Hi, we need a small quadcopter for people who like to build, fly and modify their own, about ten a year. We're a start-up and want the first ones with pilots this season. We'll change things after every few, so nothing should be slow or costly to alter. It's a cheap product and owners should be able to repair it. It has a guard round the propellers and no landing legs, because legs snag in grass and snap. It comes with its own landing stand, which it takes off from and settles back into, upright.

It carries 300 g underneath and flies 15 minutes on a charge. Use the 11.1 V packs our users already have: 5 Ah, 145 x 50 x 25 mm, 380 g, leads out of one end. Without payload keep the aircraft under 1.7 kg, and aircraft plus stand under 4 kg, so one person can carry both. Standing in its stand it has to fit a car boot space of 850 x 850 x 500 mm. That car gets to 60 °C in summer, with the pack taken out.

Pilots land by eye, so the stand must catch it from 60 mm off centre, at any heading, coming down at up to 0.5 m/s. Seen from above, the blade tips should stay at least 20 mm inside the guard's outline, for when it brushes a wall. People will pick it up by one edge, so allow 15 N there, and a sideways bump of 15 N at guard height mustn't topple it in its stand. You must be able to cut all power from outside while it stands there, without reaching over the propellers. It flies outdoors in dry weather.

# The design

**What the brief asks of the structure**

I budget 1.4 kg for the aircraft. With 0.3 kg of payload it weighs 1.7 × 9.81 = 16.7 N, or 4.2 N per rotor. The load cases are:
- 10 N of thrust at each rotor, for climb and control.
- 7 N from the payload in a 2.4 g pull-up.
- 15 N up at one arm's end. If the aircraft is still in its stand, the body sees 15 × 0.372 = 5.6 N m.

Ten a year, with changes expected, rules out moulds. Plates are routed, plastics are printed, and electrics are bought, but for the distribution board.

**Landing without legs**

1. *The body is a peg and the stand is a funnel.* Pins in a flat pad would need the right heading; a round peg takes any. The funnel is a trumpet of 100 mm radius, from a 282 mm lip to an 82 mm throat, and the body is 78 mm across. At 60 mm off centre, the edge of the body's flat end (27 mm radius) lands 87 mm out. The funnel falls at 33° there, so the body slides in while friction stays under 0.64.

2. *The pack stands upright in the body.* Laid flat, its 145 x 50 mm face has a 153 mm diagonal, which would double the body and widen the whole funnel. On end, the diagonal is 56 mm in a 74.8 mm bore, which leaves room for its plug pair.

**Lift within 850 mm**

3. *Four 10 x 4.5 inch propellers, 218 mm from the axis.* Neighbouring blade circles clear each other by 54 mm. With the same gap, 12-inch propellers would stretch the 764 mm span to about 887 mm, which fits the boot only when turned by 45°. They would save at most a sixth of the hover power, too little for the 15 minutes. 8-inch ones need a quarter more power for the same lift.

4. *Direct drive by 2213 outrunners, 935 rpm/V.* At 10 N a rotor needs about 0.17 N m at 8,000 rpm, taking the blades as 65% efficient. The motor gives 9.55/935 × 18 A = 0.18 N m peak and 0.12 N m continuously. The peak is only about a tenth above a guessed need, so the 10 N has to be measured. Hover with payload needs about 0.08 N m at the mass estimated below. Two 3 x 8 x 4 mm bearings carry each shaft. Clockwise rotors have left-hand studs, so drag tightens every nut.

**Arms and guard**

5. *Arms of 3 mm phenolic laminate, on edge.* At the root they are 27 mm deep. Laid flat, the same strip would be 81 times less stiff in bending, and would block more downwash. With 15 N at its tip bolt, an arm sees 2.9 N m beside the slot inboard of the motor, where about 450 mm⁴ is left: 40 MPa, against roughly 100 MPa for the sheet.

6. *One flat 2 mm guard plate joins all four arm tips.* Its outline lies at least 22 mm outside the blade circles. Walls up to blade height would protect better, but 35 mm high and 1.6 mm thick round four openings they add about 250 g. The blades therefore run some 30 mm above the plate, open to fingers. Question to the buyer: is a warning enough, or must a lighter fence be worked out? The owner's manual must say that the rotors are stopped from the transmitter before a hand goes under the guard.

7. *Payload hangs from the four inner slots, 81 mm from the axis.* These lie 57 mm from the nearest arm, the outer slots 159 mm. I estimate 5 mm of sag there against 0.2 mm at an inner slot, still to be tested, so they carry none.

**A body that opens at the bottom**

8. *Cap, deck, collar, guard, hub and tube share four M3 stainless rods.* The printed pieces are PETG, since PLA softens near 60 °C. In the hub, two bolts draw each arm against one solid 6 mm cheek, and the 0.5 mm play lies on the other side. A tenon on each arm keys guard and collar.

9. *The end cup turns onto four bayonet lugs and is locked by one screw.* The pack is strapped to a tray printed with the tube, so it stays put with the cup off. Foam lies under and above it.

10. *Motor seats are PA12*, because I expect the motor bases to reach about 75 °C.

**Power that can be cut from outside**

11. *A bridged arming plug in the plus lead sits at the back of the tube*, above the funnel's lip and below the guard. An 80 A fuse at the distribution board, not drawn, lies between the 72 A peak (4 × 18 A) and the plugs' 90 A.

12. *A round distribution board in the hub feeds four 30 A speed controllers*, each through one keyed plug for supply and signal. Supply leads run side by side so that their fields cancel at the compass, which sits at the top under the cap. Receiver and navigation leads have a plug at each end and a service loop, so the deck lifts before it is unplugged. The flight controller, fed through the arming plug, watches the pack's voltage, and at 10.5 V sounds a buzzer on the board to call the pilot back before it lands by itself. An alarm on the pack's balance lead would watch each cell, but stay live with the arming plug out. The buzzer's magnet lies some 50 mm below the compass, which is calibrated with it in place.

**A stand light enough to carry**

13. *A folded carton, 390 x 390 x 255 mm.* The same box in 6 mm plywood weighs about 2.5 kg by itself. Only a ring under the top is plywood, for the 16 screws that clamp the funnel. A printed sleeve hoops the funnel's foot and forms the floor that the cup stands on.

**Making**
- Guard, arms, deck: routed phenolic laminate, with every feature cut from one face.
- Hub, collar, cap, tube, cup, tip blocks: printed PETG, with bevelled windows or short bridges.
- Motor seats: sintered PA12.
- Funnel and clamp ring: printed PETG in quarters, which fit a desktop printer. Sleeve: printed PETG in one piece. Ring under the carton's top: routed plywood in quarters.
- Distribution board: FR4 with heavy copper. Pads: cut foam. Carton: one blank, cut and folded.
- Bought: motors, propellers, controllers, radio, navigation, buzzer, plugs, straps, fasteners.

**Assembly and service**
1. Solder the board on the bench and screw it into the hub.
2. Bolt on the arms, tip blocks and motors, and strap on the speed controllers.
3. Raise the tube with its rods and tighten the hub nuts. These hold the tube whether or not the cap is on.
4. Add guard, flight controller, collar, deck and cap, then the propellers.
5. Tape the balance plug to the pack, strap the pack in, plug it in, and lock the cup.
6. Build the stand beforehand or alongside: tape the carton, glue in the backing, glue up the funnel, screw on its sleeve, and clamp it with the ring.
7. Dock the aircraft and insert the arming plug last. After a flight, once the rotors stand still, pull it first.

**Check against the brief**
- 300 g payload: met on thrust by estimate, 40 N against 19 N at the mass estimated below. Docked, the payload has 66 mm of height above the funnel's lip.
- 15 minutes: missed by estimate. At 1.4 kg, 175 W takes 3.9 of 5 Ah and would just do, but at the 1.65 kg estimated below it is nearer 224 W, or about 12 minutes from four fifths of the pack. With full payload it is about 288 W and 9 minutes. A quarter of an hour allows 44.4 Wh / 0.25 h = 178 W, so 1.41 kg all up, or 1.11 kg without the payload, a third less than estimated. Question to the buyer: will the shorter flights do, or may the aircraft be redrawn with two packs and larger propellers, well over 1.7 kg? Two packs alone would fall short: 2.33 kg all up takes about 376 W, so their 88.8 Wh last 14 minutes.
- 1.7 kg: to be tested. With solid prints, the pieces and leads add up to about 1.65 kg, above my budget and close to the limit, so it must be weighed. The guard's ribs, the fuse, and the pull and cell monitor named below come on top, and have to fit into the 50 g left.
- 4 kg with stand: met by estimate, 3.3 to 3.6 kg.
- Boot space: met, 764 x 764 x 411 mm.
- Users' pack: met in size; a pack with another plug needs an XT90 soldered on.
- Blade tips 20 mm inside: met, 22 mm at the closest. Tilted more than about 35° towards a wall, a blade touches first.
- Catching from 60 mm off, any heading: met on slope; friction and the 0.5 m/s landing to be tested.
- 15 N at an edge: met in the arms. Missed at the guard's edge between them, where by the estimate above the plate would bend about 25 mm, so the aircraft should be lifted by an arm's end until stiffening ribs run along that edge from arm to arm, as the webs hang on rims only 15 mm wide. The ribs' depth has to be worked out. To be tested at the bayonet: its lugs overlap the cup by 2.2 mm, and with loose prints I estimate only 0.4 mm left under load; if they slip, they must be made deeper.
- 15 N bump: met for the stand, 5.0 N m against 32.4 N × 0.195 m = 6.3 N m; how far the aircraft leans in the throat is to be tested.
- Power cut from outside: met with the rotors at rest, since all that draws on the pack lies behind the arming plug. If the transmitter can't stop them, the hand would go in under turning blades, so the plug needs a pull that reaches past the guard's edge, clear of the blades. The flight controller doesn't watch the pack cell by cell, so a weak cell can run low unseen until a cell monitor is added that the arming plug also switches off. Whether the buzzer is heard above the rotors is to be tested. The hand goes in under the guard, but there is only about 38 mm between the lip and the speed controller above the plug.
- 60 °C car: to be tested; PETG softens near 80 °C.
- Outdoors in dry weather: no seals needed; flight in wind, and take-off with 2 mm of play round the body, are to be tested.
- Repair by owners: met for arms, motors and speed controllers, which are bolted, strapped or plugged; the distribution board needs soldering.
- Cheap, and flying this season: not costed or scheduled; prices, print hours and lead times have to be gathered.

The model below doesn't have the ribs, fuse, cell monitor or longer pull yet. They hold up its release, as do the buyer's answers on flight time and open blades.

design.py (build123d, millimetres) builds the pieces and their assembly, and ends with product, the parts list, where each made piece names the folder of its shop programs. Its other words: bodies: what moves as one, the first standing still; joins: how the copies of a body hold; joints: a tree, each at 0 in the pose drawn; lifts_off: kept on by its weight, or free to be pulled out; cables: drawn only; order: each copy with the way it comes from, and how far; show: about six seconds of the product at work; comes_out: pulls right out; in_place: wound, tied or threaded where it sits; yearly: how many are made in a year; spec: the ratings, loads, sizes and flows of such a product; turn: leaves its place by turning; drives: what moves each axis; tools: tool points with their payload; balances: it walks, flies, swims or balances. Part 1 of 2:

FILE: design.py
"""Legless quadcopter with a one-piece ring guard, docked in its landing funnel."""

from math import atan2, cos, degrees, pi, radians, sin, sqrt

from build123d import *


# Heights on the aircraft count from the top face of the guard; arm 1 lies along +X.
GUARD_Z = 335  # above the floor, docked
ARMS = 4

PLAY = 0.5  # a printed hole or pocket is so much wider than what goes into it
GABLE = 3.5  # bevels the end of a window in a round wall, so that the printer's bridge is short

# M3 fasteners
M3, M3_CLEAR, M3_CLOSE = 3, 3.4, 3.2
M3_PRINTED, HEAD_HOLE_D = M3 + PLAY, 6.2
NUT_AF, NUT_H, LOCK_NUT_H, WASHER_D, WASHER_T = 5.5, 2.4, 4, 7, 0.5
NUT_POCKET_AF = NUT_AF + 0.2  # holds an M3 nut, 6 across corners, against turning
INSERT_D, INSERT_L, INSERT_HOLE, BOSS_D = 4, 4, 6, 8
LEAD_IN, PLUG_GRIP = 0.4, 0.04

# Guard: four oval rings of four arcs each, joined by side webs
GUARD_T = 2
RING_AT, RING_END_R, RING_SHIFT, RIM = 212, 131, 12, 15
WEB_EDGE, BLEND_R = 293, 6
TIP_END, TIP_R, TIP_BOLT_AT = 382, 60, 372
TIP_HOLES = [(372, 15), (362, 32)]  # along the arm, to each side
SMALL_HOLE_D, EDGE_HOLE_D = 4.5, 4
WEB_BIG_AT, WEB_BIG_D = 267, 21
WEB_MID, WEB_MID_D = (272, 28), 11
WEB_SMALL = (249, 17)
WEB_ROW_AT, WEB_ROW = 285, (-42, -17, 0, 17, 42)
WEB_SLOTS_AT, WEB_SLOT = (81, 225), (32, 7)
CENTRE_HOLE_D = 16  # under the collar; it passes the harness plug

# Arms, standing on edge
ARM_T, ARM_ROOT, ARM_END, ARM_R = 3, 34, 366, 1.2
ARM_TOP, ARM_ROOT_BOTTOM, ARM_BOTTOM = -GUARD_T, -29, -17
ARM_SEAT_Z, ARM_DIP_Z = -5.5, -7
ARM_TOP_LINE = [(130, ARM_TOP), (200, ARM_SEAT_Z), (240, ARM_SEAT_Z), (325, ARM_DIP_Z), (350, ARM_TOP)]
ARM_TAPER = (80, 180)
ARM_SLOT, ARM_SLOTS = (20, 4.5), [(148, -9), (174, -10), (252, -11), (278, -11.5), (304, -12)]
ARM_ROOT_HOLES = [(83, -16, 13), (103, -15, 10)]
ARM_BOLTS = [(46, -8), (61, -22)]
TENON_AT, TENON_L, TENON_H = 42, 5, 6  # keys guard and collar to the arm
# Each cross bolt bears on the arm itself and draws it against one solid cheek; the play lies on the other side
FORK_GAP, CHEEK_T = ARM_T + PLAY, 6

# Tip blocks and motor seats
TIP_FROM, TIP_TO, TIP_W, TIP_CHAMFER = 355, 377, 11, 5
TIP_BOLT_L = 25
TIP_CROSS, TIP_HEAD_Z = (361, -9.5), -11  # cross screw and sunk bolt head
MOTOR_AT = 218
SEAT_D, SEAT_T, SEAT_RELIEF_D = 33, 3.5, 8
SEAT_LUGS, SEAT_LUG_W, SEAT_BOLT_Z = (-14, 14), 7, -11
MOTOR_Z = ARM_SEAT_Z + SEAT_T

# Body: cap, collar, hub, tube and end cup on four tie rods
BODY_R = 39
WALL = 1.6
BORE_R = BODY_R - WALL
ROD_R, ROD_TOP, ROD_L, SPARE_NUT_Z = 35, 75, 120, 70
COLLAR_H, LUG_END, LUG_W, LUG_H = 32, 46.5, 11, 10
CAP_RIM, CAP_TOP, CAP_WAIST, CAP_TIP_R, CAP_WELL_D, CAP_WALL = 2, 76, (21, 57), 1, 8.5, 1.8
CAP_Z = COLLAR_H + GUARD_T  # the deck lies between
HUB_Z, HUB_FLOOR, HUB_OPENING_D = -34, 2, 40
NUT_NOTCH_W, HUB_NUT_Z = 9, ARM_TOP - 3.4  # under the guard
FORK_FROM, CHEEK_TO, CHEEK_BEVEL, GUIDE_TO, GUIDE_T = 31.5, 66, 14, 42, 3.5
TUBE_Z = -128
VENT_D, VENT_ANGLE, VENT_Z = 3, -40, -102
TUBE_BOSS_W, TUBE_BOSS_L, ANCHOR_Z = 11, 10, HUB_Z - 6  # each rod's lowest nut bears under a boss
CUP_NOSE_Z, CUP_Z, CUP_END_R, CUP_NOSE_R, CUP_FLOOR = -202, -228, 27, 40, 2.4
CUP_SEAMS, SEAM_R, SEAM_DEPTH = 8, 0.5, 0.3
SPIGOT_H, SPIGOT_T, SLIP = 12, 4.2, 0.3  # slip: radial play between two printed pieces
SPIGOT_R = BORE_R - SLIP
BAYONET_Z, BAYONET_H, BAYONET_DEPTH, BAYONET_ARC, BAYONET_TURN = TUBE_Z + 2, 2.5, 2.5, 12, 20
LOCK_Z, LOCK_SEAT = TUBE_Z + 6.5, BODY_R - 3.2  # at the back; the screw's head lies flush in the tube's wall and keys it

# Outrunner 2213; its heights count from the underside of its base
CAN_R, CAN_T, CAN_Z, CAN_TOP = 14, 1, 5.5, 22.5
BASE_H, BASE_FOOT_R, STEM_R = 5, 12, 4.8
MOTOR_HOLES = [(8, 45), (9.5, 135), (8, 225), (9.5, 315)]  # 16 x 19 mm M3 motor mount: radius, angle
LEAD_OUT, LEAD_Z = 16, 3
STATOR_R, STATOR_Z, STATOR_H, TEETH, TOOTH_W, MAGNETS, AIR_GAP = 11, 7.5, 13, 12, 1.6, 14, 0.3
SHAFT_D, SHAFT_TOP, CLIP_D, CLIP_T = 3, 28, 2.3, 0.6
BEARING_D, BEARING_W, BEARING_Z, RACE_R = 8, 4, (1.5, 17), 2.2  # 693ZZ
BELL_CONE_Z, BELL_HUB_R, BELL_WINDOWS, GRUB_Z, GRUB_D, GRUB_L = 27, 6, 6, 25.5, 2.5, 3
PROP_Z, DRIVER_D, DRIVER_AF, DRIVER_H, STUD_D, STUD_TOP = 28, 8, 6.5, 4, 6, 44

# Propeller 10 x 4.5 inch: radius, chord and thickness of each section
PROP_PITCH, PROP_HUB_D, PROP_HUB_H = 114, 14, 8
BLADE = [(4.5, 9, 5.5), (14, 12, 4.2), (25, 20, 3.2), (38, 26, 2.8), (52, 28, 2.5), (68, 27.5, 2.2), (86, 25, 1.9),
         (104, 21, 1.6), (117, 17, 1.3), (124, 13, 1.1), (127, 7, 0.9)]
FOIL = [(1, 0.1), (0.7, 0.6), (0.35, 0.8), (0.1, 0.5), (0, 0), (0.1, -0.25), (0.4, -0.2), (0.7, -0.1), (1, -0.1)]
ROOT_TWIST, BLADE_CONING = 27, 1
PROP_ANGLES = (63, 140, 75, 94)
SPINNER_R, SPINNER_H, SPINNER_THREAD = 6, 15, 10

# Speed controllers and their leads
ESC_FROM, ESC_L, ESC_W, ESC_T, ESC_Z = 68, 48, 25, 8, -17
BAND_AT, BAND_W, BAND_T, TIE_AT, TIE_W, TIE_T = 88, 15, 0.8, 104, 2.5, 1
BULLET_L, BULLET_D, PHASE_PITCH = 22, 5, 7
# The three motor leads of each arm: where the plug pair hangs, its splay, and the crest of the loose loop behind it
NEAT = [((140, 10, -11), 0, (180, 16)), ((140, 10, -18), 0, (180, 8.5)), ((140, 10, -25), 0, (180, 6))]
HANGS = [[((136, 11, -3), 48, (173, 41)), ((140, 16, -10), 0, (180, 12)), ((140, 16, -17), 0, (180, 8.5))], NEAT, NEAT,
         [((130, 11, -9), 35, (163, 29)), ((130, 10, -16), 27, (165, 23)), ((130, 9, -23), 20, (167, 18))]]

# The battery stands on its plain end, leads up, strapped to a tray in the tube
BATTERY, MAIN_OUTLETS, BALANCE_OUTLET = (50, 25, 145), [(-16, 6), (-20.5, 6)], (15, -10)  # plus, minus
PAD_D, PAD_T, LANDING_PAD_D, LANDING_PAD_T, PAD_SQUEEZE = 24, 8, 50, 10, 2.5
BATTERY_Z = CUP_Z + CUP_FLOOR + LANDING_PAD_T - PAD_SQUEEZE
BATTERY_TOP = BATTERY_Z + BATTERY[2]
SHELF_Z = BATTERY_TOP + PAD_T - PAD_SQUEEZE
TRAY_Z, TRAY_PLAY, TRAY_LIP, WING_Z = -195, 0.75, 10, -112
TRAY_W, TRAY_BACK = BATTERY[0] + 2 * (TRAY_PLAY + WALL), BATTERY[1] / 2 + WALL
RIB_H, HAUNCH = 5, 6.5
STRAP_W, STRAP_T, STRAP_CORNER, STRAPS_Z = 16, 1.2, 1.5, (-144.5, -189)
BALANCE_PLUG, LEADS_BEND_Z = (12.3, 5.7, 7.5), -121
BALANCE_AT = (0, -(BATTERY[1] + BALANCE_PLUG[1]) / 2, -87)  # the free plug lies on the battery's face

# XT90 connectors: the battery's pair lies on the pack, the arming pair stands upright in the back of the tube
XT90, XT90_NOSE, XT90_PITCH, XT90_GRIP, XT90_SOCKET_L = (21, 10.5), (18.5, 8, 10), 11, 20, 28
PLUG_PAD_T = 2
PAIR_X, PAIR_Y, PAIR_Z = -8, -(BATTERY[1] + XT90[1]) / 2 - PLUG_PAD_T, -165
ARMING_FLANGE, ARMING_FLANGE_SUNK, ARMING_SOCKET_L, PULL_TAB = (42, 16, 3), 2.7, 24, (16, 4, 7)  # tab: length, thickness, hole
ARMING_Z = HUB_Z - PLAY - ARMING_FLANGE[0] / 2

# Distribution board, with an XT30 (2+2) socket for each speed controller behind a window of the hub
BOARD_R, BOARD_T, BOARD_Z, BOARD_HOLES_R = 30, 1.6, -20, 25
BOARD_TOP = BOARD_Z + BOARD_T
PORT_ANGLE, PORT_AT, PORT_PINS_AT = 25, 35.5, 24.5
BOARD_HOLES_ANGLE = PORT_ANGLE + 45
XT30, XT30_NOSE, XT30_GRIP, XT30_SOCKET_L = (15, 5.4), (13.4, 3.8, 6), 14, 13
XT30_PINS, PIN_HOLE_PLAY = [(4.5, 1.6), (-0.5, 1.6), (-4, 0.7), (-6, 0.7)], 0.3  # aside and diameter: plus, minus, pulse, 5 V
PORT_Z = BOARD_TOP + XT30[1] / 2
MAIN_PADS, MAIN_HOLE_D = [(0, 0), (0, -9)], 3.2  # plus, minus
HARNESS_AT, HARNESS_H = (0, 13), 6
BUZZER, BUZZER_AT, BUZZER_PINS = (12, 9.5), (12, 3), (7.6, 0.6)  # diameter and height; place; pitch and diameter of its pins

# Flight controller, receiver and navigation antenna
FC_SIZE, FC_HOLES, FC_T = 40, 35, 1.6
MOUNT_D, MOUNT_H, MOUNT_STUD, MOUNT_THREAD = 7, 12, 6, 4
FC_TOP = MOUNT_H + FC_T
PIN_PITCH, PIN, PIN_L = 2.54, 0.64, 6  # 0.1 inch pin header
JST_PITCH, JST_T, JST_L, JST_ENTRY, JST_WALL = 1.25, 4.2, 5.7, 3, 0.8  # JST GH
RECEIVER_POLES, NAVIGATION_POLES, HARNESS_POLES = 4, 6, 8
RECEIVER_PLUG_AT, NAVIGATION_PLUG_AT = (-7.5, -14), (5, -14)
USB, USB_WINDOW, COVER_LIP = (9, 7.4, 3.2), (14, 8), 1  # USB-C; the window takes a plug of 12.35 x 6.5
USB_Z = FC_TOP + USB[2] / 2
FOAM_TAPE_T = 1
RECEIVER, AERIAL_AT, AERIAL_L = (32, 16, 6), -14.5, 24
RECEIVER_Z = COLLAR_H - FOAM_TAPE_T - RECEIVER[2] / 2
GPS, CERAMIC_T, DECK_SLOT_Y = (25, 25, 6), 4, 20
GPS_Z = CAP_Z + FOAM_TAPE_T + GPS[2] / 2

# Landing stand: funnel, rim ring and carton
CARTON, CARTON_H, CARD_T, FOLD_R, CARTON_ANGLE = 390, 255, 2, 2, 49.5
CARTON_HOLE_R, FLAP_GAP, LAP_W, LAP_WALL = 126, 1, 35, 2
TAPE_W, TAPE_T, TAPE_UNDER = 48, 0.2, 100
DUCT_TAPES_Y, SEAM_TAPE_DOWN = (85, -47), 74
FLOOR_TAPES_X, FLOOR_TAPE_UP, PATCH_X, PATCH_H = (-55, 0, 90), 48, -30, 80
PACKING_PATCH_X, PACKING_PATCH_H = 112, 60
SECTORS, SECTOR_ANGLE, RIM_ANGLE = 4, 22, 10
THROAT_R, FLARE_R = BODY_R + 2, 100
FUNNEL_T, FLANGE_R, FLANGE_T = 2.4, 157, 3
LIP_R = THROAT_R + FLARE_R
RIM_R, RIM_H, RIM_GAP = 161, 12, 0.4
LIP_Z = CARTON_H + RIM_H
RIM_SCREWS, RIM_SCREW_R, RIM_SCREW_D, RIM_SCREW_L = 16, 151, 4, 25
FOOT_R, FOOT_H, SLEEVE_T, SOCKET_T, DRAIN_D = 49, 14, 2.4, 3, 20
THROAT_Z = LIP_Z - FLARE_R
DOCK_Z = GUARD_Z + CUP_Z
BACKING_R, BACKING_T, PILOT_D = (138, 164), 12, 2.8

UP = (Align.CENTER, Align.CENTER, Align.MIN)
DOWN = (Align.CENTER, Align.CENTER, Align.MAX)
FOLD_OUT, LAYER = FOLD_R + CARD_T, CARD_T + 0.1
PANEL = CARTON - 2 * FOLD_OUT
FLAP = PANEL / 2 - FLAP_GAP / 2


def polar(radius, angle):
    return radius * cos(radians(angle)), radius * sin(radians(angle))


def both_sides(along, aside):
    return [(along, aside), (along, -aside)]


def rod_places():
    return PolarLocations(ROD_R, ARMS, start_angle=45)


def board_screw_places():
    return PolarLocations(BOARD_HOLES_R, ARMS, start_angle=BOARD_HOLES_ANGLE)


def rim_screw_places():
    step = 360 / RIM_SCREWS
    return [polar(RIM_SCREW_R, step * (k + 0.5)) for k in range(RIM_SCREWS // SECTORS)]


def radial(angle, radius, height):
    """A plane that faces away from the body's axis."""
    return Plane((*polar(radius, angle), height), x_dir=(*polar(1, angle + 90), 0), z_dir=(*polar(1, angle), 0))


def lead_in(d, facing=1):
    """Chamfers the mouth of a hole at each current location; the mouth faces up (1) or down (-1)."""
    Cone(d / 2, d / 2 + LEAD_IN, LEAD_IN, rotation=(90 - 90 * facing, 0, 0), align=DOWN, mode=Mode.SUBTRACT)


def fork_mouth(length, rotation=(0, 0, 0)):
    """Bevels the cheeks that take an arm at each current location, along X unless turned."""
    side = (FORK_GAP + 2 * LEAD_IN) / sqrt(2)
    with Locations(Rot(*rotation)):
        Box(length, side, side, rotation=(45, 0, 0), mode=Mode.SUBTRACT)


# ---------------------------------------------------------------- routed plates

def oval(end_r):
    """An oval of two end arcs and two side arcs."""
    side_r = end_r + RING_SHIFT * sqrt(2)
    x, y = RING_SHIFT + end_r / sqrt(2), end_r / sqrt(2)
    with BuildSketch() as shape:
        with BuildLine():
            RadiusArc((x, y), (x, -y), end_r)
            RadiusArc((x, -y), (-x, -y), side_r)
            RadiusArc((-x, -y), (-x, y), end_r)
            RadiusArc((-x, y), (x, y), side_r)
        make_face()
    return shape.sketch


def make_guard():
    ring, opening = oval(RING_END_R + RIM), oval(RING_END_R)
    with BuildSketch() as web_holes:
        with Locations((WEB_BIG_AT, 0)):
            Circle(WEB_BIG_D / 2)
        with Locations(*both_sides(*WEB_MID)):
            Circle(WEB_MID_D / 2)
        with Locations(*both_sides(*WEB_SMALL)):
            Circle(SMALL_HOLE_D / 2)
        with Locations(*[(WEB_ROW_AT, y) for y in WEB_ROW]):
            Circle(EDGE_HOLE_D / 2)
        with Locations(*[(x, 0) for x in WEB_SLOTS_AT]):
            SlotOverall(*WEB_SLOT)
        with Locations((ROD_R, 0), (FC_HOLES / sqrt(2), 0)):
            Circle(M3_CLEAR / 2)
    with BuildSketch() as arm_holes:
        with Locations((TIP_BOLT_AT, 0)):
            Circle(M3_CLEAR / 2)
        with Locations(*[p for hole in TIP_HOLES for p in both_sides(*hole)]):
            Circle(SMALL_HOLE_D / 2)
        with Locations((TENON_AT, 0)):
            SlotCenterToCenter(TENON_L + 1, M3_CLEAR)
    with BuildPart() as guard:
        with BuildSketch() as plate:
            with PolarLocations(RING_AT, ARMS):
                add(ring)
            with PolarLocations(WEB_EDGE / 2, ARMS, start_angle=45):
                Rectangle(WEB_EDGE, RING_AT * sqrt(2))
            with PolarLocations(TIP_END - TIP_R, ARMS):
                Circle(TIP_R)
            fillet([v for v in plate.vertices() if abs(max(abs(v.X), abs(v.Y)) - TIP_END + RIM) < RIM / 2
                    or abs((abs(v.X) + abs(v.Y)) / sqrt(2) - WEB_EDGE) < 0.01], BLEND_R)
            with PolarLocations(RING_AT, ARMS):
                add(opening, mode=Mode.SUBTRACT)
            with PolarLocations(0, ARMS):
                add(arm_holes.sketch, mode=Mode.SUBTRACT)
            with PolarLocations(0, ARMS, start_angle=45):
                add(web_holes.sketch, mode=Mode.SUBTRACT)
            Circle(CENTRE_HOLE_D / 2, mode=Mode.SUBTRACT)
        extrude(amount=-GUARD_T)
    return guard.part


def make_arm():
    """Drawn flat: X along the arm, Y its height."""
    near, far = TENON_AT - TENON_L / 2, TENON_AT + TENON_L / 2
    with BuildPart() as arm:
        with BuildSketch() as side:
            with BuildLine():
                Polyline((ARM_ROOT, ARM_TOP), (near, ARM_TOP), (near, TENON_H), (far, TENON_H), (far, ARM_TOP), *ARM_TOP_LINE,
                         (ARM_END, ARM_TOP), (ARM_END, ARM_BOTTOM), (ARM_TAPER[1], ARM_BOTTOM),
                         (ARM_TAPER[0], ARM_ROOT_BOTTOM), (ARM_ROOT, ARM_ROOT_BOTTOM), close=True)
            make_face()
            fillet([v for v in side.vertices() if v.X < CHEEK_TO or v.X > TIP_FROM], ARM_R)
            fillet([v for v in side.vertices() if CHEEK_TO < v.X < TIP_FROM], 10 * ARM_T)
            with Locations(*ARM_SLOTS):
                SlotOverall(*ARM_SLOT, mode=Mode.SUBTRACT)
            for x, height, d in ARM_ROOT_HOLES:
                with Locations((x, height)):
                    Circle(d / 2, mode=Mode.SUBTRACT)
            with Locations(*ARM_BOLTS, TIP_CROSS, *[(MOTOR_AT + x, SEAT_BOLT_Z) for x in SEAT_LUGS]):
                Circle(M3_CLOSE / 2, mode=Mode.SUBTRACT)
        extrude(amount=ARM_T / 2, both=True)
    return arm.part


def make_deck():
    """Clamped between collar and cap; it carries receiver and navigation antenna"""
    with BuildPart() as deck:
        with BuildSketch():
            Circle(BODY_R)
            with rod_places():
                Circle(M3_CLEAR / 2, mode=Mode.SUBTRACT)
            with Locations((0, DECK_SLOT_Y), (0, -DECK_SLOT_Y)):
                SlotOverall(2 * WEB_SLOT[1], WEB_SLOT[1], mode=Mode.SUBTRACT)
            with Locations((AERIAL_AT, 0)):
                Circle(M3_CLEAR / 2, mode=Mode.SUBTRACT)
        extrude(amount=GUARD_T)
    return deck.part


# ---------------------------------------------------------------- printed pieces of the aircraft

def make_tip_block():
    """Its origin is the top of the tip bolt's hole."""
    back, front, depth = TIP_FROM - TIP_BOLT_AT, TIP_TO - TIP_BOLT_AT, ARM_TOP - ARM_BOTTOM
    cross = (TIP_CROSS[0] - TIP_BOLT_AT, TIP_CROSS[1] - ARM_TOP)
    with BuildPart() as block:
        with BuildSketch(Plane.XZ):
            Polygon((back, 0), (back, -depth), (front - TIP_CHAMFER, -depth), (front, TIP_CHAMFER - depth), (front, 0), align=None)
            with Locations(cross):
                Circle(M3_PRINTED / 2, mode=Mode.SUBTRACT)
        extrude(amount=TIP_W / 2, both=True)
        with Locations((back, PLAY / 2, 0)):
            Box(2 * (ARM_END - TIP_FROM + PLAY), FORK_GAP, 2 * depth, mode=Mode.SUBTRACT)
            fork_mouth(2 * depth, (0, 90, 0))
        # The nut sits in one cheek, and the screw's head passes through the other
        with BuildSketch(Plane.XZ.offset(TIP_W / 2)):
            with Locations(cross):
                RegularPolygon(NUT_POCKET_AF / 2, 6, major_radius=False, rotation=90)
        extrude(amount=-NUT_H, mode=Mode.SUBTRACT)
        with BuildSketch(Plane.XZ):
            with Locations(cross):
                Circle(HEAD_HOLE_D / 2)
        extrude(amount=-TIP_W / 2, mode=Mode.SUBTRACT)
        with Locations(Location((0, 0, -depth), (180, 0, 0))):
            CounterBoreHole(M3_PRINTED / 2, HEAD_HOLE_D / 2, TIP_HEAD_Z - ARM_BOTTOM)
    return block.part


def make_motor_seat():
    """Its underside lies on the arm's edge, and two lugs against the arm's side."""
    drop = ARM_SEAT_Z - SEAT_BOLT_Z
    depth = drop + SEAT_LUG_W / 2
    with BuildPart() as seat:
        with BuildSketch(Plane.XZ.offset(-ARM_T / 2)):
            with Locations(*[(x, -drop) for x in SEAT_LUGS]):
                Circle(SEAT_LUG_W / 2)
                Rectangle(SEAT_LUG_W, drop, align=(Align.CENTER, Align.MIN))
                Circle(M3_PRINTED / 2, mode=Mode.SUBTRACT)
        extrude(amount=-CHEEK_T)
        Cone(SEAT_D / 2 + depth, SEAT_D / 2, depth, align=DOWN, mode=Mode.INTERSECT)
        with Locations((0, -PLAY / 2, -depth)):
            fork_mouth(2 * SEAT_D)
        with BuildSketch():
            Circle(SEAT_D / 2)
            Circle(SEAT_RELIEF_D / 2, mode=Mode.SUBTRACT)
            with Locations(*[polar(*hole) for hole in MOTOR_HOLES]):
                Circle(M3_PRINTED / 2, mode=Mode.SUBTRACT)
        extrude(amount=SEAT_T)
    return seat.part


def body_section(boss_w=BOSS_D):
    """The body's wall with a boss for each tie rod."""
    with BuildSketch() as section:
        Circle(BODY_R)
        Circle(BORE_R, mode=Mode.SUBTRACT)
        with PolarLocations(ROD_R + boss_w / 2, ARMS, start_angle=45):
            SlotCenterToCenter(boss_w, boss_w)
        Circle(BODY_R, mode=Mode.INTERSECT)
        with rod_places():
            Circle(M3_PRINTED / 2, mode=Mode.SUBTRACT)
    return section.sketch


def make_collar():
    section = body_section()
    with BuildPart() as collar:
        extrude(section, amount=COLLAR_H)
        with BuildSketch():
            with PolarLocations((BORE_R + LUG_END) / 2, ARMS):
                RectangleRounded(LUG_END - BORE_R, LUG_W, 1)
        extrude(amount=LUG_H)
        # Pockets for the arms' tenons, with a lead-in
        with PolarLocations(TENON_AT, ARMS):
            Box(TENON_L + 2 * PLAY, ARM_T + 2 * SLIP, TENON_H + 2 * SLIP, align=UP, mode=Mode.SUBTRACT)
        chamfer([e for w in collar.faces().sort_by(Axis.Z)[0].inner_wires() if len(w.edges()) == 4 for e in w.edges()], LEAD_IN)
        with rod_places():
            lead_in(M3_PRINTED, -1)
        # Window for the flight controller's USB plug, at the back
        with BuildSketch(radial(90, BODY_R, USB_Z)):
            RectangleRounded(*USB_WINDOW, 2)
        extrude(amount=-2 * WALL, mode=Mode.SUBTRACT)
    return collar.part


def make_cap():
    top, waist = CAP_TOP - CAP_Z, (CAP_WAIST[0], CAP_WAIST[1] - CAP_Z)
    with BuildPart() as cone:
        with BuildSketch(Plane.XZ):
            with BuildLine():
                Polyline((CAP_TIP_R, top), (0, top), (0, 0), (BODY_R, 0), (BODY_R, CAP_RIM))
                ThreePointArc((BODY_R, CAP_RIM), waist, (CAP_TIP_R, top))
            make_face()
        revolve(axis=Axis.Z)
    with BuildPart() as hollow:
        Cylinder(BORE_R - 0.4, CAP_RIM, align=UP)
        with Locations((0, 0, CAP_RIM)):
            Cone(BORE_R - 0.4, 0, top - CAP_RIM - CAP_WALL, align=UP)
        with rod_places():
            Cylinder(CAP_WELL_D / 2 + WALL, top, align=UP, mode=Mode.SUBTRACT)
    with BuildPart() as cap:
        add(cone.part)
        add(hollow.part, mode=Mode.SUBTRACT)
        with Locations((0, 0, top)):
            with rod_places():
                CounterBoreHole(M3_PRINTED / 2, CAP_WELL_D / 2, top - CAP_RIM)
        with rod_places():
            lead_in(M3_PRINTED, -1)
    return cap.part


def make_hub():
    """Each arm stands on a ledge between a long cheek and a short guide; the floor carries the distribution board."""
    section, height, ledge = body_section(), ARM_TOP - HUB_Z, ARM_ROOT_BOTTOM - HUB_Z
    with BuildPart() as fork:
        with BuildSketch(Plane.XZ.offset(ARM_T / 2)):
            Polygon((FORK_FROM, 0), (CHEEK_TO, 0), (CHEEK_TO, height - CHEEK_BEVEL), (CHEEK_TO - CHEEK_BEVEL, height), (FORK_FROM, height), align=None)
            with Locations(*[(x, z - HUB_Z) for x, z in ARM_BOLTS]):
                Circle(M3_PRINTED / 2, mode=Mode.SUBTRACT)
        extrude(amount=CHEEK_T)
        with Locations((FORK_FROM, -ARM_T / 2, 0)):
            Box(GUIDE_TO - FORK_FROM, FORK_GAP + GUIDE_T, height, align=Align.MIN)
            Box(CHEEK_TO - FORK_FROM, FORK_GAP, ledge, align=Align.MIN)
    with BuildPart() as hub:
        extrude(section, amount=height)
        Cylinder(BORE_R, HUB_FLOOR, align=UP)
        with PolarLocations(0, ARMS):
            add(fork.part)
        with board_screw_places():
            Cylinder(BOSS_D / 2, BOARD_Z - HUB_Z, align=UP)
        # Windows for the speed controllers' plugs, and notches for the nuts that clamp hub and tube
        with BuildSketch(*[radial(PORT_ANGLE + 90 * k, BODY_R, PORT_Z - HUB_Z + GABLE / 2) for k in range(ARMS)]) as window:
            Rectangle(XT30[0] + 2 * PLAY, XT30[1] + 2 * PLAY + GABLE)
            chamfer(window.vertices().group_by(Axis.Y)[-1], GABLE)
        extrude(amount=-2 * WALL, mode=Mode.SUBTRACT)
        with Locations((0, 0, HUB_NUT_Z - HUB_Z)):
            with rod_places():
                Box(2 * BOSS_D, NUT_NOTCH_W, height, align=UP, mode=Mode.SUBTRACT)
        with BuildSketch(Plane.XY.offset(ledge)):
            with PolarLocations(0, ARMS):
                Polygon((ARM_ROOT - PLAY, -ARM_T / 2), (CHEEK_TO - LEAD_IN, -ARM_T / 2), (CHEEK_TO, -ARM_T / 2 - LEAD_IN),
                        (CHEEK_TO, ARM_T / 2 + PLAY + LEAD_IN), (GUIDE_TO, ARM_T / 2 + PLAY + LEAD_IN),
                        (GUIDE_TO - LEAD_IN, ARM_T / 2 + PLAY), (ARM_ROOT - PLAY, ARM_T / 2 + PLAY), align=None)
        extrude(amount=height, mode=Mode.SUBTRACT)
        with BuildSketch():
            with rod_places():
                Circle(M3_PRINTED / 2)
            with board_screw_places():
                Circle(INSERT_D / 2)
            Circle(HUB_OPENING_D / 2)  # passes the XT90 sockets on their leads
        extrude(amount=height, mode=Mode.SUBTRACT)
        with rod_places():
            lead_in(M3_PRINTED, -1)
        with Locations((0, 0, BOARD_Z - HUB_Z)):
            with board_screw_places():
                lead_in(INSERT_D)
    return hub.part


def bayonet(play, arc, start, rise=0):
    """The four bayonet lugs, or with play their grooves; heights from the tube's mouth."""
    inner, low = BORE_R - BAYONET_DEPTH - play, BAYONET_Z - TUBE_Z - play
    high, reach = BAYONET_Z - TUBE_Z + BAYONET_H + rise, BAYONET_DEPTH + play + 0.5
    with BuildPart() as lug:
        with BuildSketch(Plane.XZ.rotated((0, 0, start))):
            Polygon((inner, low), (inner + reach, low), (inner + reach, high + reach), (inner, high), align=None)
        revolve(axis=Axis.Z, revolution_arc=arc)
    return [lug.part.rotate(Axis.Z, 45 + 90 * k) for k in range(ARMS)]


def battery_tray():
    """Hangs in the tube and reaches down into the cup; heights from the tube's mouth"""
    top, shelf, face = HUB_Z - TUBE_Z, SHELF_Z - TUBE_Z, BATTERY[1] / 2
    on_edge, under_edge = (Align.CENTER, Align.MIN), (Align.CENTER, Align.MAX)
    with BuildPart() as tray:
        # A flat back with a lip at each side and two ribs behind
        with BuildSketch(Plane.XY.offset(top)):
            with Locations((0, face)):
                Rectangle(TRAY_W, WALL, align=on_edge)
                with GridLocations(TRAY_W - WALL, 0, 2, 1):
                    Rectangle(WALL, TRAY_LIP, align=under_edge)
                with GridLocations(PAD_D, 0, 2, 1):
                    Rectangle(WALL, WALL + RIB_H, align=on_edge)
        extrude(amount=TRAY_Z - HUB_Z)
        chamfer(tray.faces().sort_by(Axis.Z)[0].edges().group_by(Axis.Y)[0], TRAY_LIP / 2)
        # Above the cup's spigot the back runs out to the wall
        with BuildSketch(Plane.XY.offset(top)):
            with Locations((0, face)):
                Rectangle(2 * BODY_R, WALL, align=on_edge)
            Circle(BORE_R + WALL / 2, mode=Mode.INTERSECT)
        extrude(amount=WING_Z - HUB_Z)
        # The shelf stops the battery, and the arming socket's leads pass over it
        with Locations((0, TRAY_BACK, shelf)):
            Box(PAD_D + WALL, TRAY_BACK + PAD_D / 2, top - shelf, align=(Align.CENTER, Align.MAX, Align.MIN))
        with BuildSketch(Plane.XZ.offset(-TRAY_BACK)) as duct:
            with Locations((0, shelf + WALL)):
                Rectangle(PAD_D - WALL, top, align=on_edge)
            chamfer(duct.vertices().group_by(Axis.Y)[0], HAUNCH)
        extrude(amount=BODY_R, mode=Mode.SUBTRACT)
        # The straps are threaded through the ribs
        with Locations(*[(0, TRAY_BACK, z - TUBE_Z - PLAY) for z in STRAPS_Z]):
            Box(TRAY_W, STRAP_T + PLAY, STRAP_W + 2 * PLAY, align=(*on_edge, Align.MIN), mode=Mode.SUBTRACT)
    return tray.part


def make_tube():
    """Its origin is the middle of its mouth."""
    section, tray, height = body_section(TUBE_BOSS_W), battery_tray(), HUB_Z - TUBE_Z
    lugs = bayonet(0, BAYONET_ARC, 0)
    length, width, thick = ARMING_FLANGE[0] + PLAY, *(size + 2 * SLIP for size in ARMING_FLANGE[1:])
    groove_y = BODY_R - ARMING_FLANGE_SUNK + SLIP - thick
    from_rim = (Align.CENTER, Align.MIN, Align.MAX)
    with BuildPart() as tube:
        Cylinder(BODY_R, height, align=UP)
        Cylinder(BORE_R, height, align=UP, mode=Mode.SUBTRACT)
        chamfer(tube.edges().group_by(Axis.Z)[0].sort_by(SortBy.RADIUS)[0], 0.5)
        with BuildSketch(Plane.XY.offset(height)):
            add(section)
        extrude(amount=-TUBE_BOSS_L)
        add(tray)
        add(lugs)
        # Each rod's nut slides in under its boss from the inside
        with BuildSketch(Plane.XY.offset(ANCHOR_Z - TUBE_Z)):
            with rod_places():
                RegularPolygon(NUT_POCKET_AF / 2, 6, major_radius=False, rotation=30)
                Rectangle(TUBE_BOSS_W, NUT_POCKET_AF / cos(radians(30)), align=(Align.MAX, Align.CENTER))
        extrude(amount=-LOCK_NUT_H - PLAY, mode=Mode.SUBTRACT)
        # The arming socket's flange slides down a groove, which the hub closes
        with BuildSketch(Plane.XY.offset(height)):
            with Locations((0, groove_y - WALL)):
                Rectangle(width + 2 * WALL, BODY_R, align=from_rim[:2])
            Circle(BORE_R + WALL / 2, mode=Mode.INTERSECT)
        extrude(amount=-length - WALL)
        with Locations((0, groove_y, height)):
            Box(width, thick, length, align=from_rim, mode=Mode.SUBTRACT)
        with BuildSketch(radial(90, groove_y - 2 * WALL, height)) as window:
            Rectangle(XT90[1] + 2 * SLIP, HUB_Z - ARMING_Z + XT90[0] / 2 + GABLE, align=(Align.CENTER, Align.MAX))
            chamfer(window.vertices().group_by(Axis.Y)[0], GABLE)
        extrude(amount=BODY_R, mode=Mode.SUBTRACT)
        with Locations((0, groove_y + thick / 2, height)):
            Wedge(width, LEAD_IN, thick, -LEAD_IN, -LEAD_IN, width + LEAD_IN, thick + LEAD_IN, rotation=(90, 0, 0),
                  align=(Align.CENTER, Align.MAX, Align.CENTER), mode=Mode.SUBTRACT)
        with Locations((0, 0, height)):
            with rod_places():
                lead_in(M3_PRINTED)
        with Locations(radial(90, LOCK_SEAT, LOCK_Z - TUBE_Z)):
            Cylinder(HEAD_HOLE_D / 2, BOSS_D, align=UP, mode=Mode.SUBTRACT)
        with Locations(radial(VENT_ANGLE, BORE_R, VENT_Z - TUBE_Z)):
            Cylinder(VENT_D / 2, BOSS_D, mode=Mode.SUBTRACT)
    return tube.part


def make_end_cup():
    """Its origin is the middle of its shoulder; the spigot turns onto the tube's bayonet."""
    bottom, nose, inner = CUP_Z - TUBE_Z, CUP_NOSE_Z - TUBE_Z, SPIGOT_R - SPIGOT_T
    grooves = bayonet(SLIP, BAYONET_ARC + BAYONET_TURN + 1, -0.5)
    entries = bayonet(SLIP, BAYONET_ARC + 2, BAYONET_TURN - 1, SPIGOT_H)
    lock = radial(90, LOCK_SEAT, LOCK_Z - TUBE_Z)
    with BuildPart() as cup:
        with BuildSketch(Plane.XZ):
            with BuildLine():
                Polyline((CUP_END_R - WALL / 2, bottom + CUP_FLOOR), (0, bottom + CUP_FLOOR), (0, bottom), (CUP_END_R, bottom))
                RadiusArc((CUP_END_R, bottom), (BODY_R, nose), -CUP_NOSE_R)
                Polyline((BODY_R, nose), (BODY_R, 0), (SPIGOT_R, 0), (SPIGOT_R, SPIGOT_H - 1), (SPIGOT_R - 1, SPIGOT_H), (inner, SPIGOT_H),
                         (inner, -WALL), (BORE_R, -WALL - 1.5 * (BORE_R - inner)), (BORE_R, nose))
                RadiusArc((BORE_R, nose), (CUP_END_R - WALL / 2, bottom + CUP_FLOOR), CUP_NOSE_R - WALL)
            make_face()
        revolve(axis=Axis.Z)
        # Fine seams run down the wall
        with PolarLocations(BODY_R + SEAM_R - SEAM_DEPTH, CUP_SEAMS, start_angle=180 / CUP_SEAMS):
            Cylinder(SEAM_R, -bottom, align=DOWN, mode=Mode.SUBTRACT)
        # A drain beside the landing pad
        with Locations((0, (LANDING_PAD_D + VENT_D) / 2, bottom)):
            Cylinder(VENT_D / 2, LANDING_PAD_T, align=UP, mode=Mode.SUBTRACT)
        add(grooves, mode=Mode.SUBTRACT)
        add(entries, mode=Mode.SUBTRACT)
        with Locations(lock.offset(-INSERT_L - PLAY)):
            Cone(BOSS_D / 2 - 0.5, BOSS_D / 2 + 1, 3, align=UP)
        with Locations(lock):
            Cylinder(HEAD_HOLE_D / 2, SPIGOT_T, align=UP, mode=Mode.SUBTRACT)
            Cylinder(INSERT_D / 2, 2 * INSERT_HOLE, mode=Mode.SUBTRACT)
    return cup.part


def make_battery_pad():
    """Foam under the shelf, squeezed by nearly a third"""
    with BuildPart() as pad:
        with BuildSketch():
            Circle(PAD_D / 2)
        extrude(amount=PAD_T)
    return pad.part


def make_landing_pad():
    """Foam on the cup's floor, under the whole end of the battery; round, as the cup turns on it"""
    with BuildPart() as pad:
        with BuildSketch():
            Circle(LANDING_PAD_D / 2)
        extrude(amount=LANDING_PAD_T)
    return pad.part


def make_plug_pad():
    """Foam on the battery's face, which keeps the XT90 pair off the cells"""
    with BuildPart() as pad:
        with BuildSketch():
            RectangleRounded(XT90[0], XT90_GRIP + XT90_SOCKET_L, 2)
        extrude(amount=PLUG_PAD_T)
    return pad.part


def port_holes(k):
    """Place and diameter of the board's hole for each pin of socket k."""
    return [(tuple(Vector(PORT_PINS_AT, aside).rotate(Axis.Z, PORT_ANGLE + 90 * k))[:2], d + PIN_HOLE_PLAY) for aside, d in XT30_PINS]


def make_distribution_board():
    """Shares the battery's current among the four speed controllers, and gathers their signals"""
    with BuildPart() as board:
        with BuildSketch():
            Circle(BOARD_R)
            with board_screw_places():
                Circle(M3_CLOSE / 2, mode=Mode.SUBTRACT)
            for at, d in [hole for k in range(ARMS) for hole in port_holes(k)]:
                with Locations(at):
                    Circle(d / 2, mode=Mode.SUBTRACT)
            with Locations(*MAIN_PADS):
                Circle(MAIN_HOLE_D / 2, mode=Mode.SUBTRACT)
            with Locations(BUZZER_AT):
                with GridLocations(BUZZER_PINS[0], 0, 2, 1):
                    Circle((BUZZER_PINS[1] + PIN_HOLE_PLAY) / 2, mode=Mode.SUBTRACT)
        extrude(amount=BOARD_T)
    return board.part


# ---------------------------------------------------------------- landing stand

def make_funnel_sector():
    """A quarter of the trumpet; its origin is the middle of the lip."""
    back_r, centre = FLARE_R - FUNNEL_T, (LIP_R, -FLARE_R)
    with BuildPart() as sector:
        with BuildSketch(Plane.XZ):
            with Locations(centre):
                Circle(FLARE_R)
                Rectangle(FLARE_R, FLARE_R, align=(Align.MAX, Align.MIN), mode=Mode.INTERSECT)
            with BuildSketch(Plane.XZ, mode=Mode.PRIVATE) as back:
                with Locations(centre):
                    Circle(back_r)
                with Locations((FOOT_R, -FLARE_R)):
                    Rectangle(FOOT_R, FOOT_H, align=(Align.MAX, Align.MIN), mode=Mode.SUBTRACT)
            add(back.sketch_local, mode=Mode.SUBTRACT)
            with Locations((LIP_R - FUNNEL_T, -RIM_H)):
                Rectangle(FUNNEL_T, RIM_H - FUNNEL_T / 2, align=Align.MIN)
                Rectangle(FLANGE_R - LIP_R + FUNNEL_T, FLANGE_T, align=Align.MIN)
        revolve(axis=Axis.Z, revolution_arc=360 / SECTORS)
        step = 360 / RIM_SCREWS
        with Locations((0, 0, -RIM_H)):
            with PolarLocations(RIM_SCREW_R, RIM_SCREWS, start_angle=RIM_ANGLE - SECTOR_ANGLE + step / 2 + step):
                Cylinder(SMALL_HOLE_D / 2, FLANGE_T, align=UP, mode=Mode.SUBTRACT)
        with Locations(radial(45, FOOT_R, FOOT_H / 2 - FLARE_R)):
            Cylinder(INSERT_D / 2, INSERT_HOLE, align=DOWN, mode=Mode.SUBTRACT)
            lead_in(INSERT_D)
    return sector.part


def make_rim_sector():
    """A quarter of the ring that clamps the funnel's flange; its origin is the middle of the lip."""
    inner, rebate = LIP_R + SLIP, FLANGE_R + PLAY
    with BuildPart() as sector:
        with BuildSketch(Plane.XZ):
            Polygon((inner, 0), (inner, FLANGE_T - RIM_H), (rebate, FLANGE_T - RIM_H), (rebate, -RIM_H), (RIM_R, -RIM_H),
                    (RIM_R, -1), (RIM_R - 1, 0), align=None)
        revolve(axis=Axis.Z, revolution_arc=360 / SECTORS)
        with Locations((RIM_GAP, RIM_GAP, 0)):
            Box(RIM_R, RIM_R, 2 * RIM_H, align=(Align.MIN, Align.MIN, Align.CENTER), mode=Mode.INTERSECT)
        with Locations(*rim_screw_places()):
            CounterSinkHole(SMALL_HOLE_D / 2, RIM_SCREW_D, counter_sink_angle=90)
    return sector.part


def make_throat_sleeve():
    """Hoops the funnel's foot and seats the end cup on its floor"""
    top, socket, outer = THROAT_Z - DOCK_Z, FOOT_R + SLIP, THROAT_R + SLEEVE_T
    flare, seat = socket + SOCKET_T - outer, CUP_END_R + 1
    with BuildPart() as sleeve:
        with BuildSketch(Plane.XZ):
            Polygon((DRAIN_D / 2, 0), (DRAIN_D / 2, -SOCKET_T), (seat + SLEEVE_T, -SOCKET_T), (outer, THROAT_R - seat - SOCKET_T + 1),
                    (outer, top - SOCKET_T - flare), (socket + SOCKET_T, top - SOCKET_T), (socket + SOCKET_T, top + FOOT_H),
                    (socket + 0.6, top + FOOT_H), (socket, top + FOOT_H - 0.6), (socket, top), (THROAT_R, top),
                    (THROAT_R, THROAT_R - seat), (seat, 0), align=None)
        revolve(axis=Axis.Z)
        with Locations(*[radial(45 + 90 * k, FOOT_R + SOCKET_T, top + FOOT_H / 2) for k in range(SECTORS)]):
            Cylinder(WASHER_D / 2, 1, align=UP, mode=Mode.SUBTRACT)
            Cylinder(M3_PRINTED / 2, 2 * SOCKET_T, align=DOWN, mode=Mode.SUBTRACT)
    return sleeve.part


def make_backing_sector():
    """Plywood under the carton's top, for the rim screws to bite in"""
    with BuildPart() as sector:
        with BuildSketch():
            Circle(BACKING_R[1])
            Circle(BACKING_R[0], mode=Mode.SUBTRACT)
            with Locations((RIM_GAP, RIM_GAP)):
                Rectangle(BACKING_R[1], BACKING_R[1], align=Align.MIN, mode=Mode.INTERSECT)
            with Locations(*rim_screw_places()):
                Circle(PILOT_D / 2, mode=Mode.SUBTRACT)
        extrude(amount=-BACKING_T)
    return sector.part


def carton_screws():
    """Where the rim screws pass the top flaps."""
    return [polar(RIM_SCREW_R, RIM_ANGLE - CARTON_ANGLE + 360 / RIM_SCREWS * (k + 0.5)) for k in range(RIM_SCREWS)]


def carton_wall(side):
    """Underside of the bottom flap and top face of the top flap of wall 0 (+X) to 3 (-Y)."""
    return (TAPE_T + LAYER, CARTON_H) if side % 2 else (TAPE_T, CARTON_H - LAYER)


def make_carton():
    """One slotted blank: four walls, eight flaps and a glued lap."""
    low, high = carton_wall(1)[0] + FOLD_OUT, carton_wall(0)[1] - FOLD_OUT
    with BuildPart() as carton:
        for side in range(4):
            bottom, top = carton_wall(side)
            with BuildSketch(Plane.XZ.rotated((0, 0, 90 * side)).offset(PANEL / 2)):
                with Locations((0, (bottom + top) / 2)):
                    RectangleRounded(CARTON, top - bottom, FOLD_OUT)
                    RectangleRounded(CARTON - 2 * CARD_T, top - bottom - 2 * CARD_T, FOLD_R, mode=Mode.SUBTRACT)
                with Locations((FLAP_GAP / 2, 0)):
                    Rectangle(CARTON, CARTON_H, align=Align.MIN, mode=Mode.INTERSECT)
            extrude(amount=PANEL - LAYER * (side == LAP_WALL), dir=(*polar(1, 90 * side + 90), 0))
        with BuildSketch(Plane.XY.offset(low)):
            RectangleRounded(CARTON, CARTON, FOLD_OUT)
            RectangleRounded(CARTON - 2 * CARD_T, CARTON - 2 * CARD_T, FOLD_R, mode=Mode.SUBTRACT)
            with Locations((-CARTON / 2, -CARTON / 2)):
                Rectangle(FOLD_OUT, FOLD_OUT + LAYER, align=Align.MIN, mode=Mode.SUBTRACT)
            # The lap turns the front corner and lies inside the last wall
            with BuildSketch(mode=Mode.PRIVATE) as lap:
                with Locations((0, LAYER / 2)):
                    RectangleRounded(CARTON, CARTON - LAYER, FOLD_OUT)
                    RectangleRounded(CARTON - 2 * CARD_T, CARTON - LAYER - 2 * CARD_T, FOLD_R, mode=Mode.SUBTRACT)
                with Locations((-CARTON / 2, -CARTON / 2)):
                    Rectangle(FOLD_OUT + LAP_W, FOLD_OUT + LAYER, align=Align.MIN, mode=Mode.INTERSECT)
            add(lap.sketch_local)
        extrude(amount=high - low)
        with BuildSketch(Plane.XY.offset(CARTON_H)):
            Circle(CARTON_HOLE_R)
            with Locations(*carton_screws()):
                Circle(SMALL_HOLE_D / 2)
        extrude(amount=-2 * LAYER, mode=Mode.SUBTRACT)
    return carton.part


def tape(top=0, down=0, up=0, under=0, aside=0):
    """A strip on the carton's -X wall: so far over the top and down the wall, so far up the wall and under the floor."""
    with BuildPart() as strip:
        with BuildSketch(Plane.XZ):
            with Locations((0, (CARTON_H + TAPE_T) / 2)):
                RectangleRounded(CARTON + 2 * TAPE_T, CARTON_H + TAPE_T, FOLD_OUT + TAPE_T)
                RectangleRounded(CARTON, CARTON_H - TAPE_T, FOLD_OUT, mode=Mode.SUBTRACT)
            with BuildSketch(mode=Mode.PRIVATE) as reach:
                if top:
                    with Locations((top - CARTON / 2, CARTON_H - down)):
                        Rectangle(CARTON, CARTON, align=(Align.MAX, Align.MIN))
                if under:
                    with Locations((under - CARTON / 2, up)):
                        Rectangle(2 * CARTON, CARTON, align=Align.MAX)
            add(reach.sketch_local, mode=Mode.INTERSECT)
        extrude(amount=TAPE_W / 2, both=True)
        with Locations((0, -aside, CARTON_H)):
            Cylinder(RIM_R + 0.5, 2 * CARD_T, mode=Mode.SUBTRACT)
    return strip.part


def make_duct_tape(aside):
    return tape(TAPE_UNDER, CARTON_H / 2, CARTON_H / 2 + 1, TAPE_UNDER, aside)


def make_seam_tape():
    return tape(top=TAPE_UNDER, down=SEAM_TAPE_DOWN)


def make_floor_tape():
    return tape(up=FLOOR_TAPE_UP, under=CARTON + TAPE_T)


def make_tape_patch(height):
    with BuildPart() as patch:
        Box(TAPE_W, TAPE_T, height, align=(Align.CENTER, Align.MAX, Align.MIN))
    return patch.part


# ---------------------------------------------------------------- bought: motor and propeller

def make_motor_base():
    with BuildPart() as base:
        with BuildSketch(Plane.XZ):
            seat, (lower, upper) = BEARING_D / 2, BEARING_Z
            Polygon((seat, 0), (BASE_FOOT_R, 0), (CAN_R, BASE_H / 2), (CAN_R, BASE_H), (STEM_R + 1, BASE_H), (STEM_R + 1, STATOR_Z),
                    (STEM_R, STATOR_Z), (STEM_R, upper + BEARING_W), (seat, upper + BEARING_W), (seat, upper), (seat - 0.5, upper),
                    (seat - 0.5, lower + BEARING_W), (seat, lower + BEARING_W), align=None)
        revolve(axis=Axis.Z)
        with Locations((-LEAD_OUT, 0, LEAD_Z)):
            Box(LEAD_OUT - BASE_FOOT_R, 8, 3, align=(Align.MIN, Align.CENTER, Align.CENTER))
        with Locations(*[polar(*hole) for hole in MOTOR_HOLES]):
            Cylinder(M3 / 2, BASE_H, align=UP, mode=Mode.SUBTRACT)
    return base.part


def make_motor_stator():
    """Twelve laminated teeth"""
    with BuildPart() as stator:
        with BuildSketch(Plane.XY.offset(STATOR_Z)):
            Circle(STATOR_R)
            Circle(STATOR_R - 1, mode=Mode.SUBTRACT)
            with PolarLocations(STATOR_R, TEETH, start_angle=180 / TEETH):
                Rectangle(3, 1.2, mode=Mode.SUBTRACT)
            with PolarLocations(STATOR_R - 0.5, TEETH):
                Rectangle(STATOR_R - STEM_R, TOOTH_W, align=(Align.MAX, Align.CENTER))
            Circle(STEM_R + 1.4)
            Circle(STEM_R, mode=Mode.SUBTRACT)
        extrude(amount=STATOR_H)
    return stator.part


def make_motor_winding():
    """A coil round each tooth, linked under the stator"""
    inner, length, build = STEM_R + 2, 3, 0.8
    with BuildPart() as winding:
        with BuildSketch(*[radial(360 / TEETH * k, inner, STATOR_Z + STATOR_H / 2) for k in range(TEETH)]):
            RectangleRounded(TOOTH_W + 2 * build, STATOR_H + 3, 1.4)
            Rectangle(TOOTH_W, STATOR_H, mode=Mode.SUBTRACT)
        extrude(amount=length)
        with BuildSketch(Plane.XY.offset(STATOR_Z - 2)):
            Circle(inner + 2)
            Circle(inner + 1, mode=Mode.SUBTRACT)
        extrude(amount=1)
    return winding.part


def make_bearing_outer():
    """Outer ring with balls and shields"""
    with BuildPart() as ring:
        Cylinder(BEARING_D / 2, BEARING_W, align=UP)
        Cylinder(RACE_R + 0.05, BEARING_W, align=UP, mode=Mode.SUBTRACT)
        with Locations((0, 0, 0), (0, 0, BEARING_W)):
            Cylinder(BEARING_D / 2 - 0.6, 0.6, mode=Mode.SUBTRACT)
    return ring.part


def make_bearing_inner():
    with BuildPart() as ring:
        Cylinder(RACE_R, BEARING_W, align=UP)
        Hole(SHAFT_D / 2)
    return ring.part


def make_motor_can():
    """Steel ring with fourteen magnets bonded in."""
    with BuildPart() as can:
        with BuildSketch(Plane.XY.offset(STATOR_Z)):
            with PolarLocations(CAN_R - CAN_T, MAGNETS):
                Rectangle(2 * (CAN_R - CAN_T - STATOR_R - AIR_GAP), 4)
            Circle(CAN_R - CAN_T / 2, mode=Mode.INTERSECT)
        extrude(amount=STATOR_H)
        with BuildSketch(Plane.XY.offset(CAN_Z)):
            Circle(CAN_R)
            Circle(CAN_R - CAN_T, mode=Mode.SUBTRACT)
        extrude(amount=CAN_TOP - CAN_Z)
    return can.part

def make_motor_bell():
    """Vented top of the rotor, with the propeller's driver and M6 stud."""
    foot, spigot = BEARING_Z[1] + BEARING_W, CAN_R - CAN_T
    with BuildPart() as bell:
        with BuildSketch(Plane.XZ):
            Polygon((SHAFT_D / 2, foot), (RACE_R, foot), (RACE_R, foot + 1), (BELL_HUB_R - 1, foot + 1), (BELL_HUB_R - 1, BELL_CONE_Z - 2),
                    (CAN_R - 5, BELL_CONE_Z - 2), (spigot - 1, CAN_TOP), (spigot - 1, CAN_TOP - 1.5), (spigot, CAN_TOP - 1.5), (spigot, CAN_TOP),
                    (CAN_R, CAN_TOP), (CAN_R, CAN_TOP + 1.5), (CAN_R - 4, BELL_CONE_Z), (BELL_HUB_R, BELL_CONE_Z), (BELL_HUB_R, PROP_Z),
                    (STUD_D / 2, PROP_Z), (STUD_D / 2, STUD_TOP - 0.6), (STUD_D / 2 - 0.6, STUD_TOP), (0, STUD_TOP), (0, SHAFT_TOP),
                    (SHAFT_D / 2, SHAFT_TOP), align=None)
        revolve(axis=Axis.Z)
        with BuildSketch(Plane.XY.offset(PROP_Z)):
            Circle(DRIVER_D / 2)
            Rectangle(DRIVER_D, DRIVER_AF, mode=Mode.INTERSECT)
        extrude(amount=DRIVER_H)
        with BuildSketch(Plane.XY.offset(CAN_TOP)):
            with PolarLocations(CAN_R - 4.5, BELL_WINDOWS):
                SlotOverall(6.5, 4.5, rotation=90)
        extrude(amount=PROP_Z - CAN_TOP, mode=Mode.SUBTRACT)
        with Locations(radial(0, 0, GRUB_Z)):
            Cylinder(GRUB_D / 2, CAN_R, align=UP, mode=Mode.SUBTRACT)
    return bell.part


def make_motor_shaft():
    """With a groove for the clip"""
    with BuildPart() as shaft:
        Cylinder(SHAFT_D / 2, SHAFT_TOP, align=UP)
        with BuildSketch(Plane.XY.offset(BEARING_Z[0])):
            Circle(SHAFT_D)
            Circle(CLIP_D / 2, mode=Mode.SUBTRACT)
        extrude(amount=-CLIP_T - 0.05, mode=Mode.SUBTRACT)
    return shaft.part


def make_shaft_clip():
    """DIN 6799 2.3, takes the thrust under the lower bearing"""
    with BuildPart() as clip:
        with BuildSketch():
            Circle(3)
            Circle(CLIP_D / 2, mode=Mode.SUBTRACT)
            Rectangle(4, 1.9, align=(Align.MIN, Align.CENTER), mode=Mode.SUBTRACT)
        extrude(amount=CLIP_T)
    return clip.part


def make_grub_screw():
    with BuildPart() as screw:
        Cylinder(GRUB_D / 2, GRUB_L, align=DOWN)
        with BuildSketch():
            RegularPolygon(0.65, 6, major_radius=False)
        extrude(amount=-1.2, mode=Mode.SUBTRACT)
    return screw.part


def make_propeller_ccw():
    with BuildPart() as blade:
        for r, chord, thick in BLADE:
            twist = min(degrees(atan2(PROP_PITCH, 2 * pi * r)), ROOT_TWIST)
            middle = Vector(0, PROP_HUB_H / 2 - 0.5 + r * sin(radians(BLADE_CONING)))
            foil = [middle + Vector((0.45 - s) * chord, h * thick).rotate(Axis.Z, twist) for s, h in FOIL]
            with BuildSketch(Plane.YZ.offset(r)):
                with BuildLine():
                    Spline(*foil)
                    Line(foil[-1], foil[0])
                make_face()
        loft()
    with BuildPart() as propeller:
        Cylinder(PROP_HUB_D / 2, PROP_HUB_H, align=UP)
        with PolarLocations(0, 2):
            add(blade.part)
        Cylinder(STUD_D / 2 + 0.05, PROP_HUB_H, align=UP, mode=Mode.SUBTRACT)
        with BuildSketch():
            Circle(DRIVER_D / 2 + 0.05)
            Rectangle(2 * DRIVER_D, DRIVER_AF + 0.1, mode=Mode.INTERSECT)
        extrude(amount=DRIVER_H + 0.5, mode=Mode.SUBTRACT)
    return propeller.part


def make_propeller_cw():
    with BuildPart() as propeller:
        add(make_propeller_ccw())
        mirror(about=Plane.XZ, mode=Mode.REPLACE)
    return propeller.part


def make_spinner_nut():
    with BuildPart() as nut:
        with BuildSketch(Plane.XZ):
            with BuildLine():
                Polyline((0, SPINNER_H), (0, 0), (PROP_HUB_D / 2, 0), (PROP_HUB_D / 2, 1.5), (SPINNER_R, 2.5), (SPINNER_R, 5))
                Spline((SPINNER_R, 5), (SPINNER_R - 2, SPINNER_H - 3), (0, SPINNER_H), tangents=[(0, 1), (-1, 0)])
            make_face()
        revolve(axis=Axis.Z)
        Cylinder(STUD_D / 2, SPINNER_THREAD, align=UP, mode=Mode.SUBTRACT)
        with Locations((0, 0, SPINNER_THREAD + 1.8)):
            Cylinder(1, PROP_HUB_D, rotation=(90, 0, 0), mode=Mode.SUBTRACT)
    return nut.part


# ---------------------------------------------------------------- bought: electrics

def make_speed_controller():
    with BuildPart() as controller:
        Box(ESC_L, ESC_T, ESC_W, align=(Align.MIN, Align.MIN, Align.CENTER))
        fillet(controller.edges().filter_by(Axis.X), 2)
    return controller.part


def strap(width, thickness):
    """A loop round an arm and its speed controller."""
    half, low, high = ARM_T / 2, ESC_Z - ESC_W / 2, ESC_Z + ESC_W / 2
    with BuildSketch() as bundle:
        Polygon((-half, ARM_TOP), (-half, low), (half + ESC_T - 1, low), (half + ESC_T, low + 1), (half + ESC_T, high - 1.2), (half + ESC_T - 1.2, high),
                (half, ARM_TOP), align=None)
    with BuildPart() as loop:
        with BuildSketch(Plane.YZ):
            add(bundle.sketch)
            offset(amount=thickness)
            add(bundle.sketch, mode=Mode.SUBTRACT)
        extrude(amount=width)
    return loop.part


def make_band():
    return strap(BAND_W, BAND_T)


def make_cable_tie():
    with BuildPart() as tie:
        add(strap(TIE_W, TIE_T))
        with Locations((TIE_W / 2, 0, ARM_TOP + TIE_T / 2)):
            Box(4.5, 4.5, 3.5, align=UP)
    return tie.part


def make_bullet_plug():
    """A mated 3.5 mm pair in its sleeve, along X."""
    with BuildPart() as plug:
        with BuildSketch(Plane.YZ):
            Circle(BULLET_D / 2)
        extrude(amount=BULLET_L)
        chamfer(plug.edges().filter_by(GeomType.CIRCLE), 1)
    return plug.part


def make_battery():
    """Three pouch cells in a sleeve; main and balance leads leave its upper end"""
    with BuildPart() as battery:
        with BuildSketch():
            RectangleRounded(*BATTERY[:2], 3)
        extrude(amount=BATTERY[2])
    return battery.part


def tray_strap(*front):
    """A loop round the tray and the battery; front: its corners before the battery's face, from -X to +X."""
    side = [(BATTERY[0] / 2, STRAP_CORNER - BATTERY[1] / 2), (TRAY_W / 2, BATTERY[1] / 2 - TRAY_LIP), (TRAY_W / 2, TRAY_BACK)]
    with BuildSketch() as bundle:
        Polygon(*front, *side, *[(-x, y) for x, y in reversed(side)], align=None)
    with BuildPart() as loop:
        with BuildSketch():
            add(bundle.sketch)
            offset(amount=STRAP_T)
            add(bundle.sketch, mode=Mode.SUBTRACT)
        extrude(amount=STRAP_W)
    return loop.part


def make_battery_strap():
    """Holds the battery while the cup is off and the plug is worked"""
    return tray_strap(*[(side * (BATTERY[0] / 2 - STRAP_CORNER), -BATTERY[1] / 2) for side in (-1, 1)])


def make_plug_strap():
    """Holds the battery's socket on its pad"""
    return tray_strap(*[(PAIR_X + side * XT90[0] / 2, PAIR_Y - XT90[1] / 2) for side in (-1, 1)],
                      (BATTERY[0] / 2 - STRAP_CORNER, -BATTERY[1] / 2))


def keyed(nose, grip=0):
    """The section of an XT plug's nose, keyed by two bevelled corners."""
    with BuildSketch() as section:
        Rectangle(nose[0] + grip, nose[1] + grip)
        chamfer(section.vertices().group_by(Axis.X)[-1], nose[1] / 4)
    return section.sketch


def xt_socket(body, nose, length):
    """Its mouth is at z = 0 and faces up."""
    mouth = keyed(nose)
    with BuildPart() as socket:
        Box(*body, length, align=DOWN)
        extrude(mouth, amount=-nose[2], mode=Mode.SUBTRACT)
    return socket.part


def xt_plug(body, nose, length):
    """Its shoulder is at z = 0, and its nose points down."""
    section = keyed(nose, PLUG_GRIP)
    with BuildPart() as plug:
        Box(*body, length, align=UP)
        fillet(plug.edges().filter_by(Axis.Z), 1)
        extrude(section, amount=-nose[2])
    return plug.part


def make_battery_socket():
    """XT90 on the aircraft's leads"""
    return xt_socket(XT90, XT90_NOSE, XT90_SOCKET_L)


def make_battery_plug():
    """XT90 on the battery's own leads"""
    return xt_plug(XT90, XT90_NOSE, XT90_GRIP)
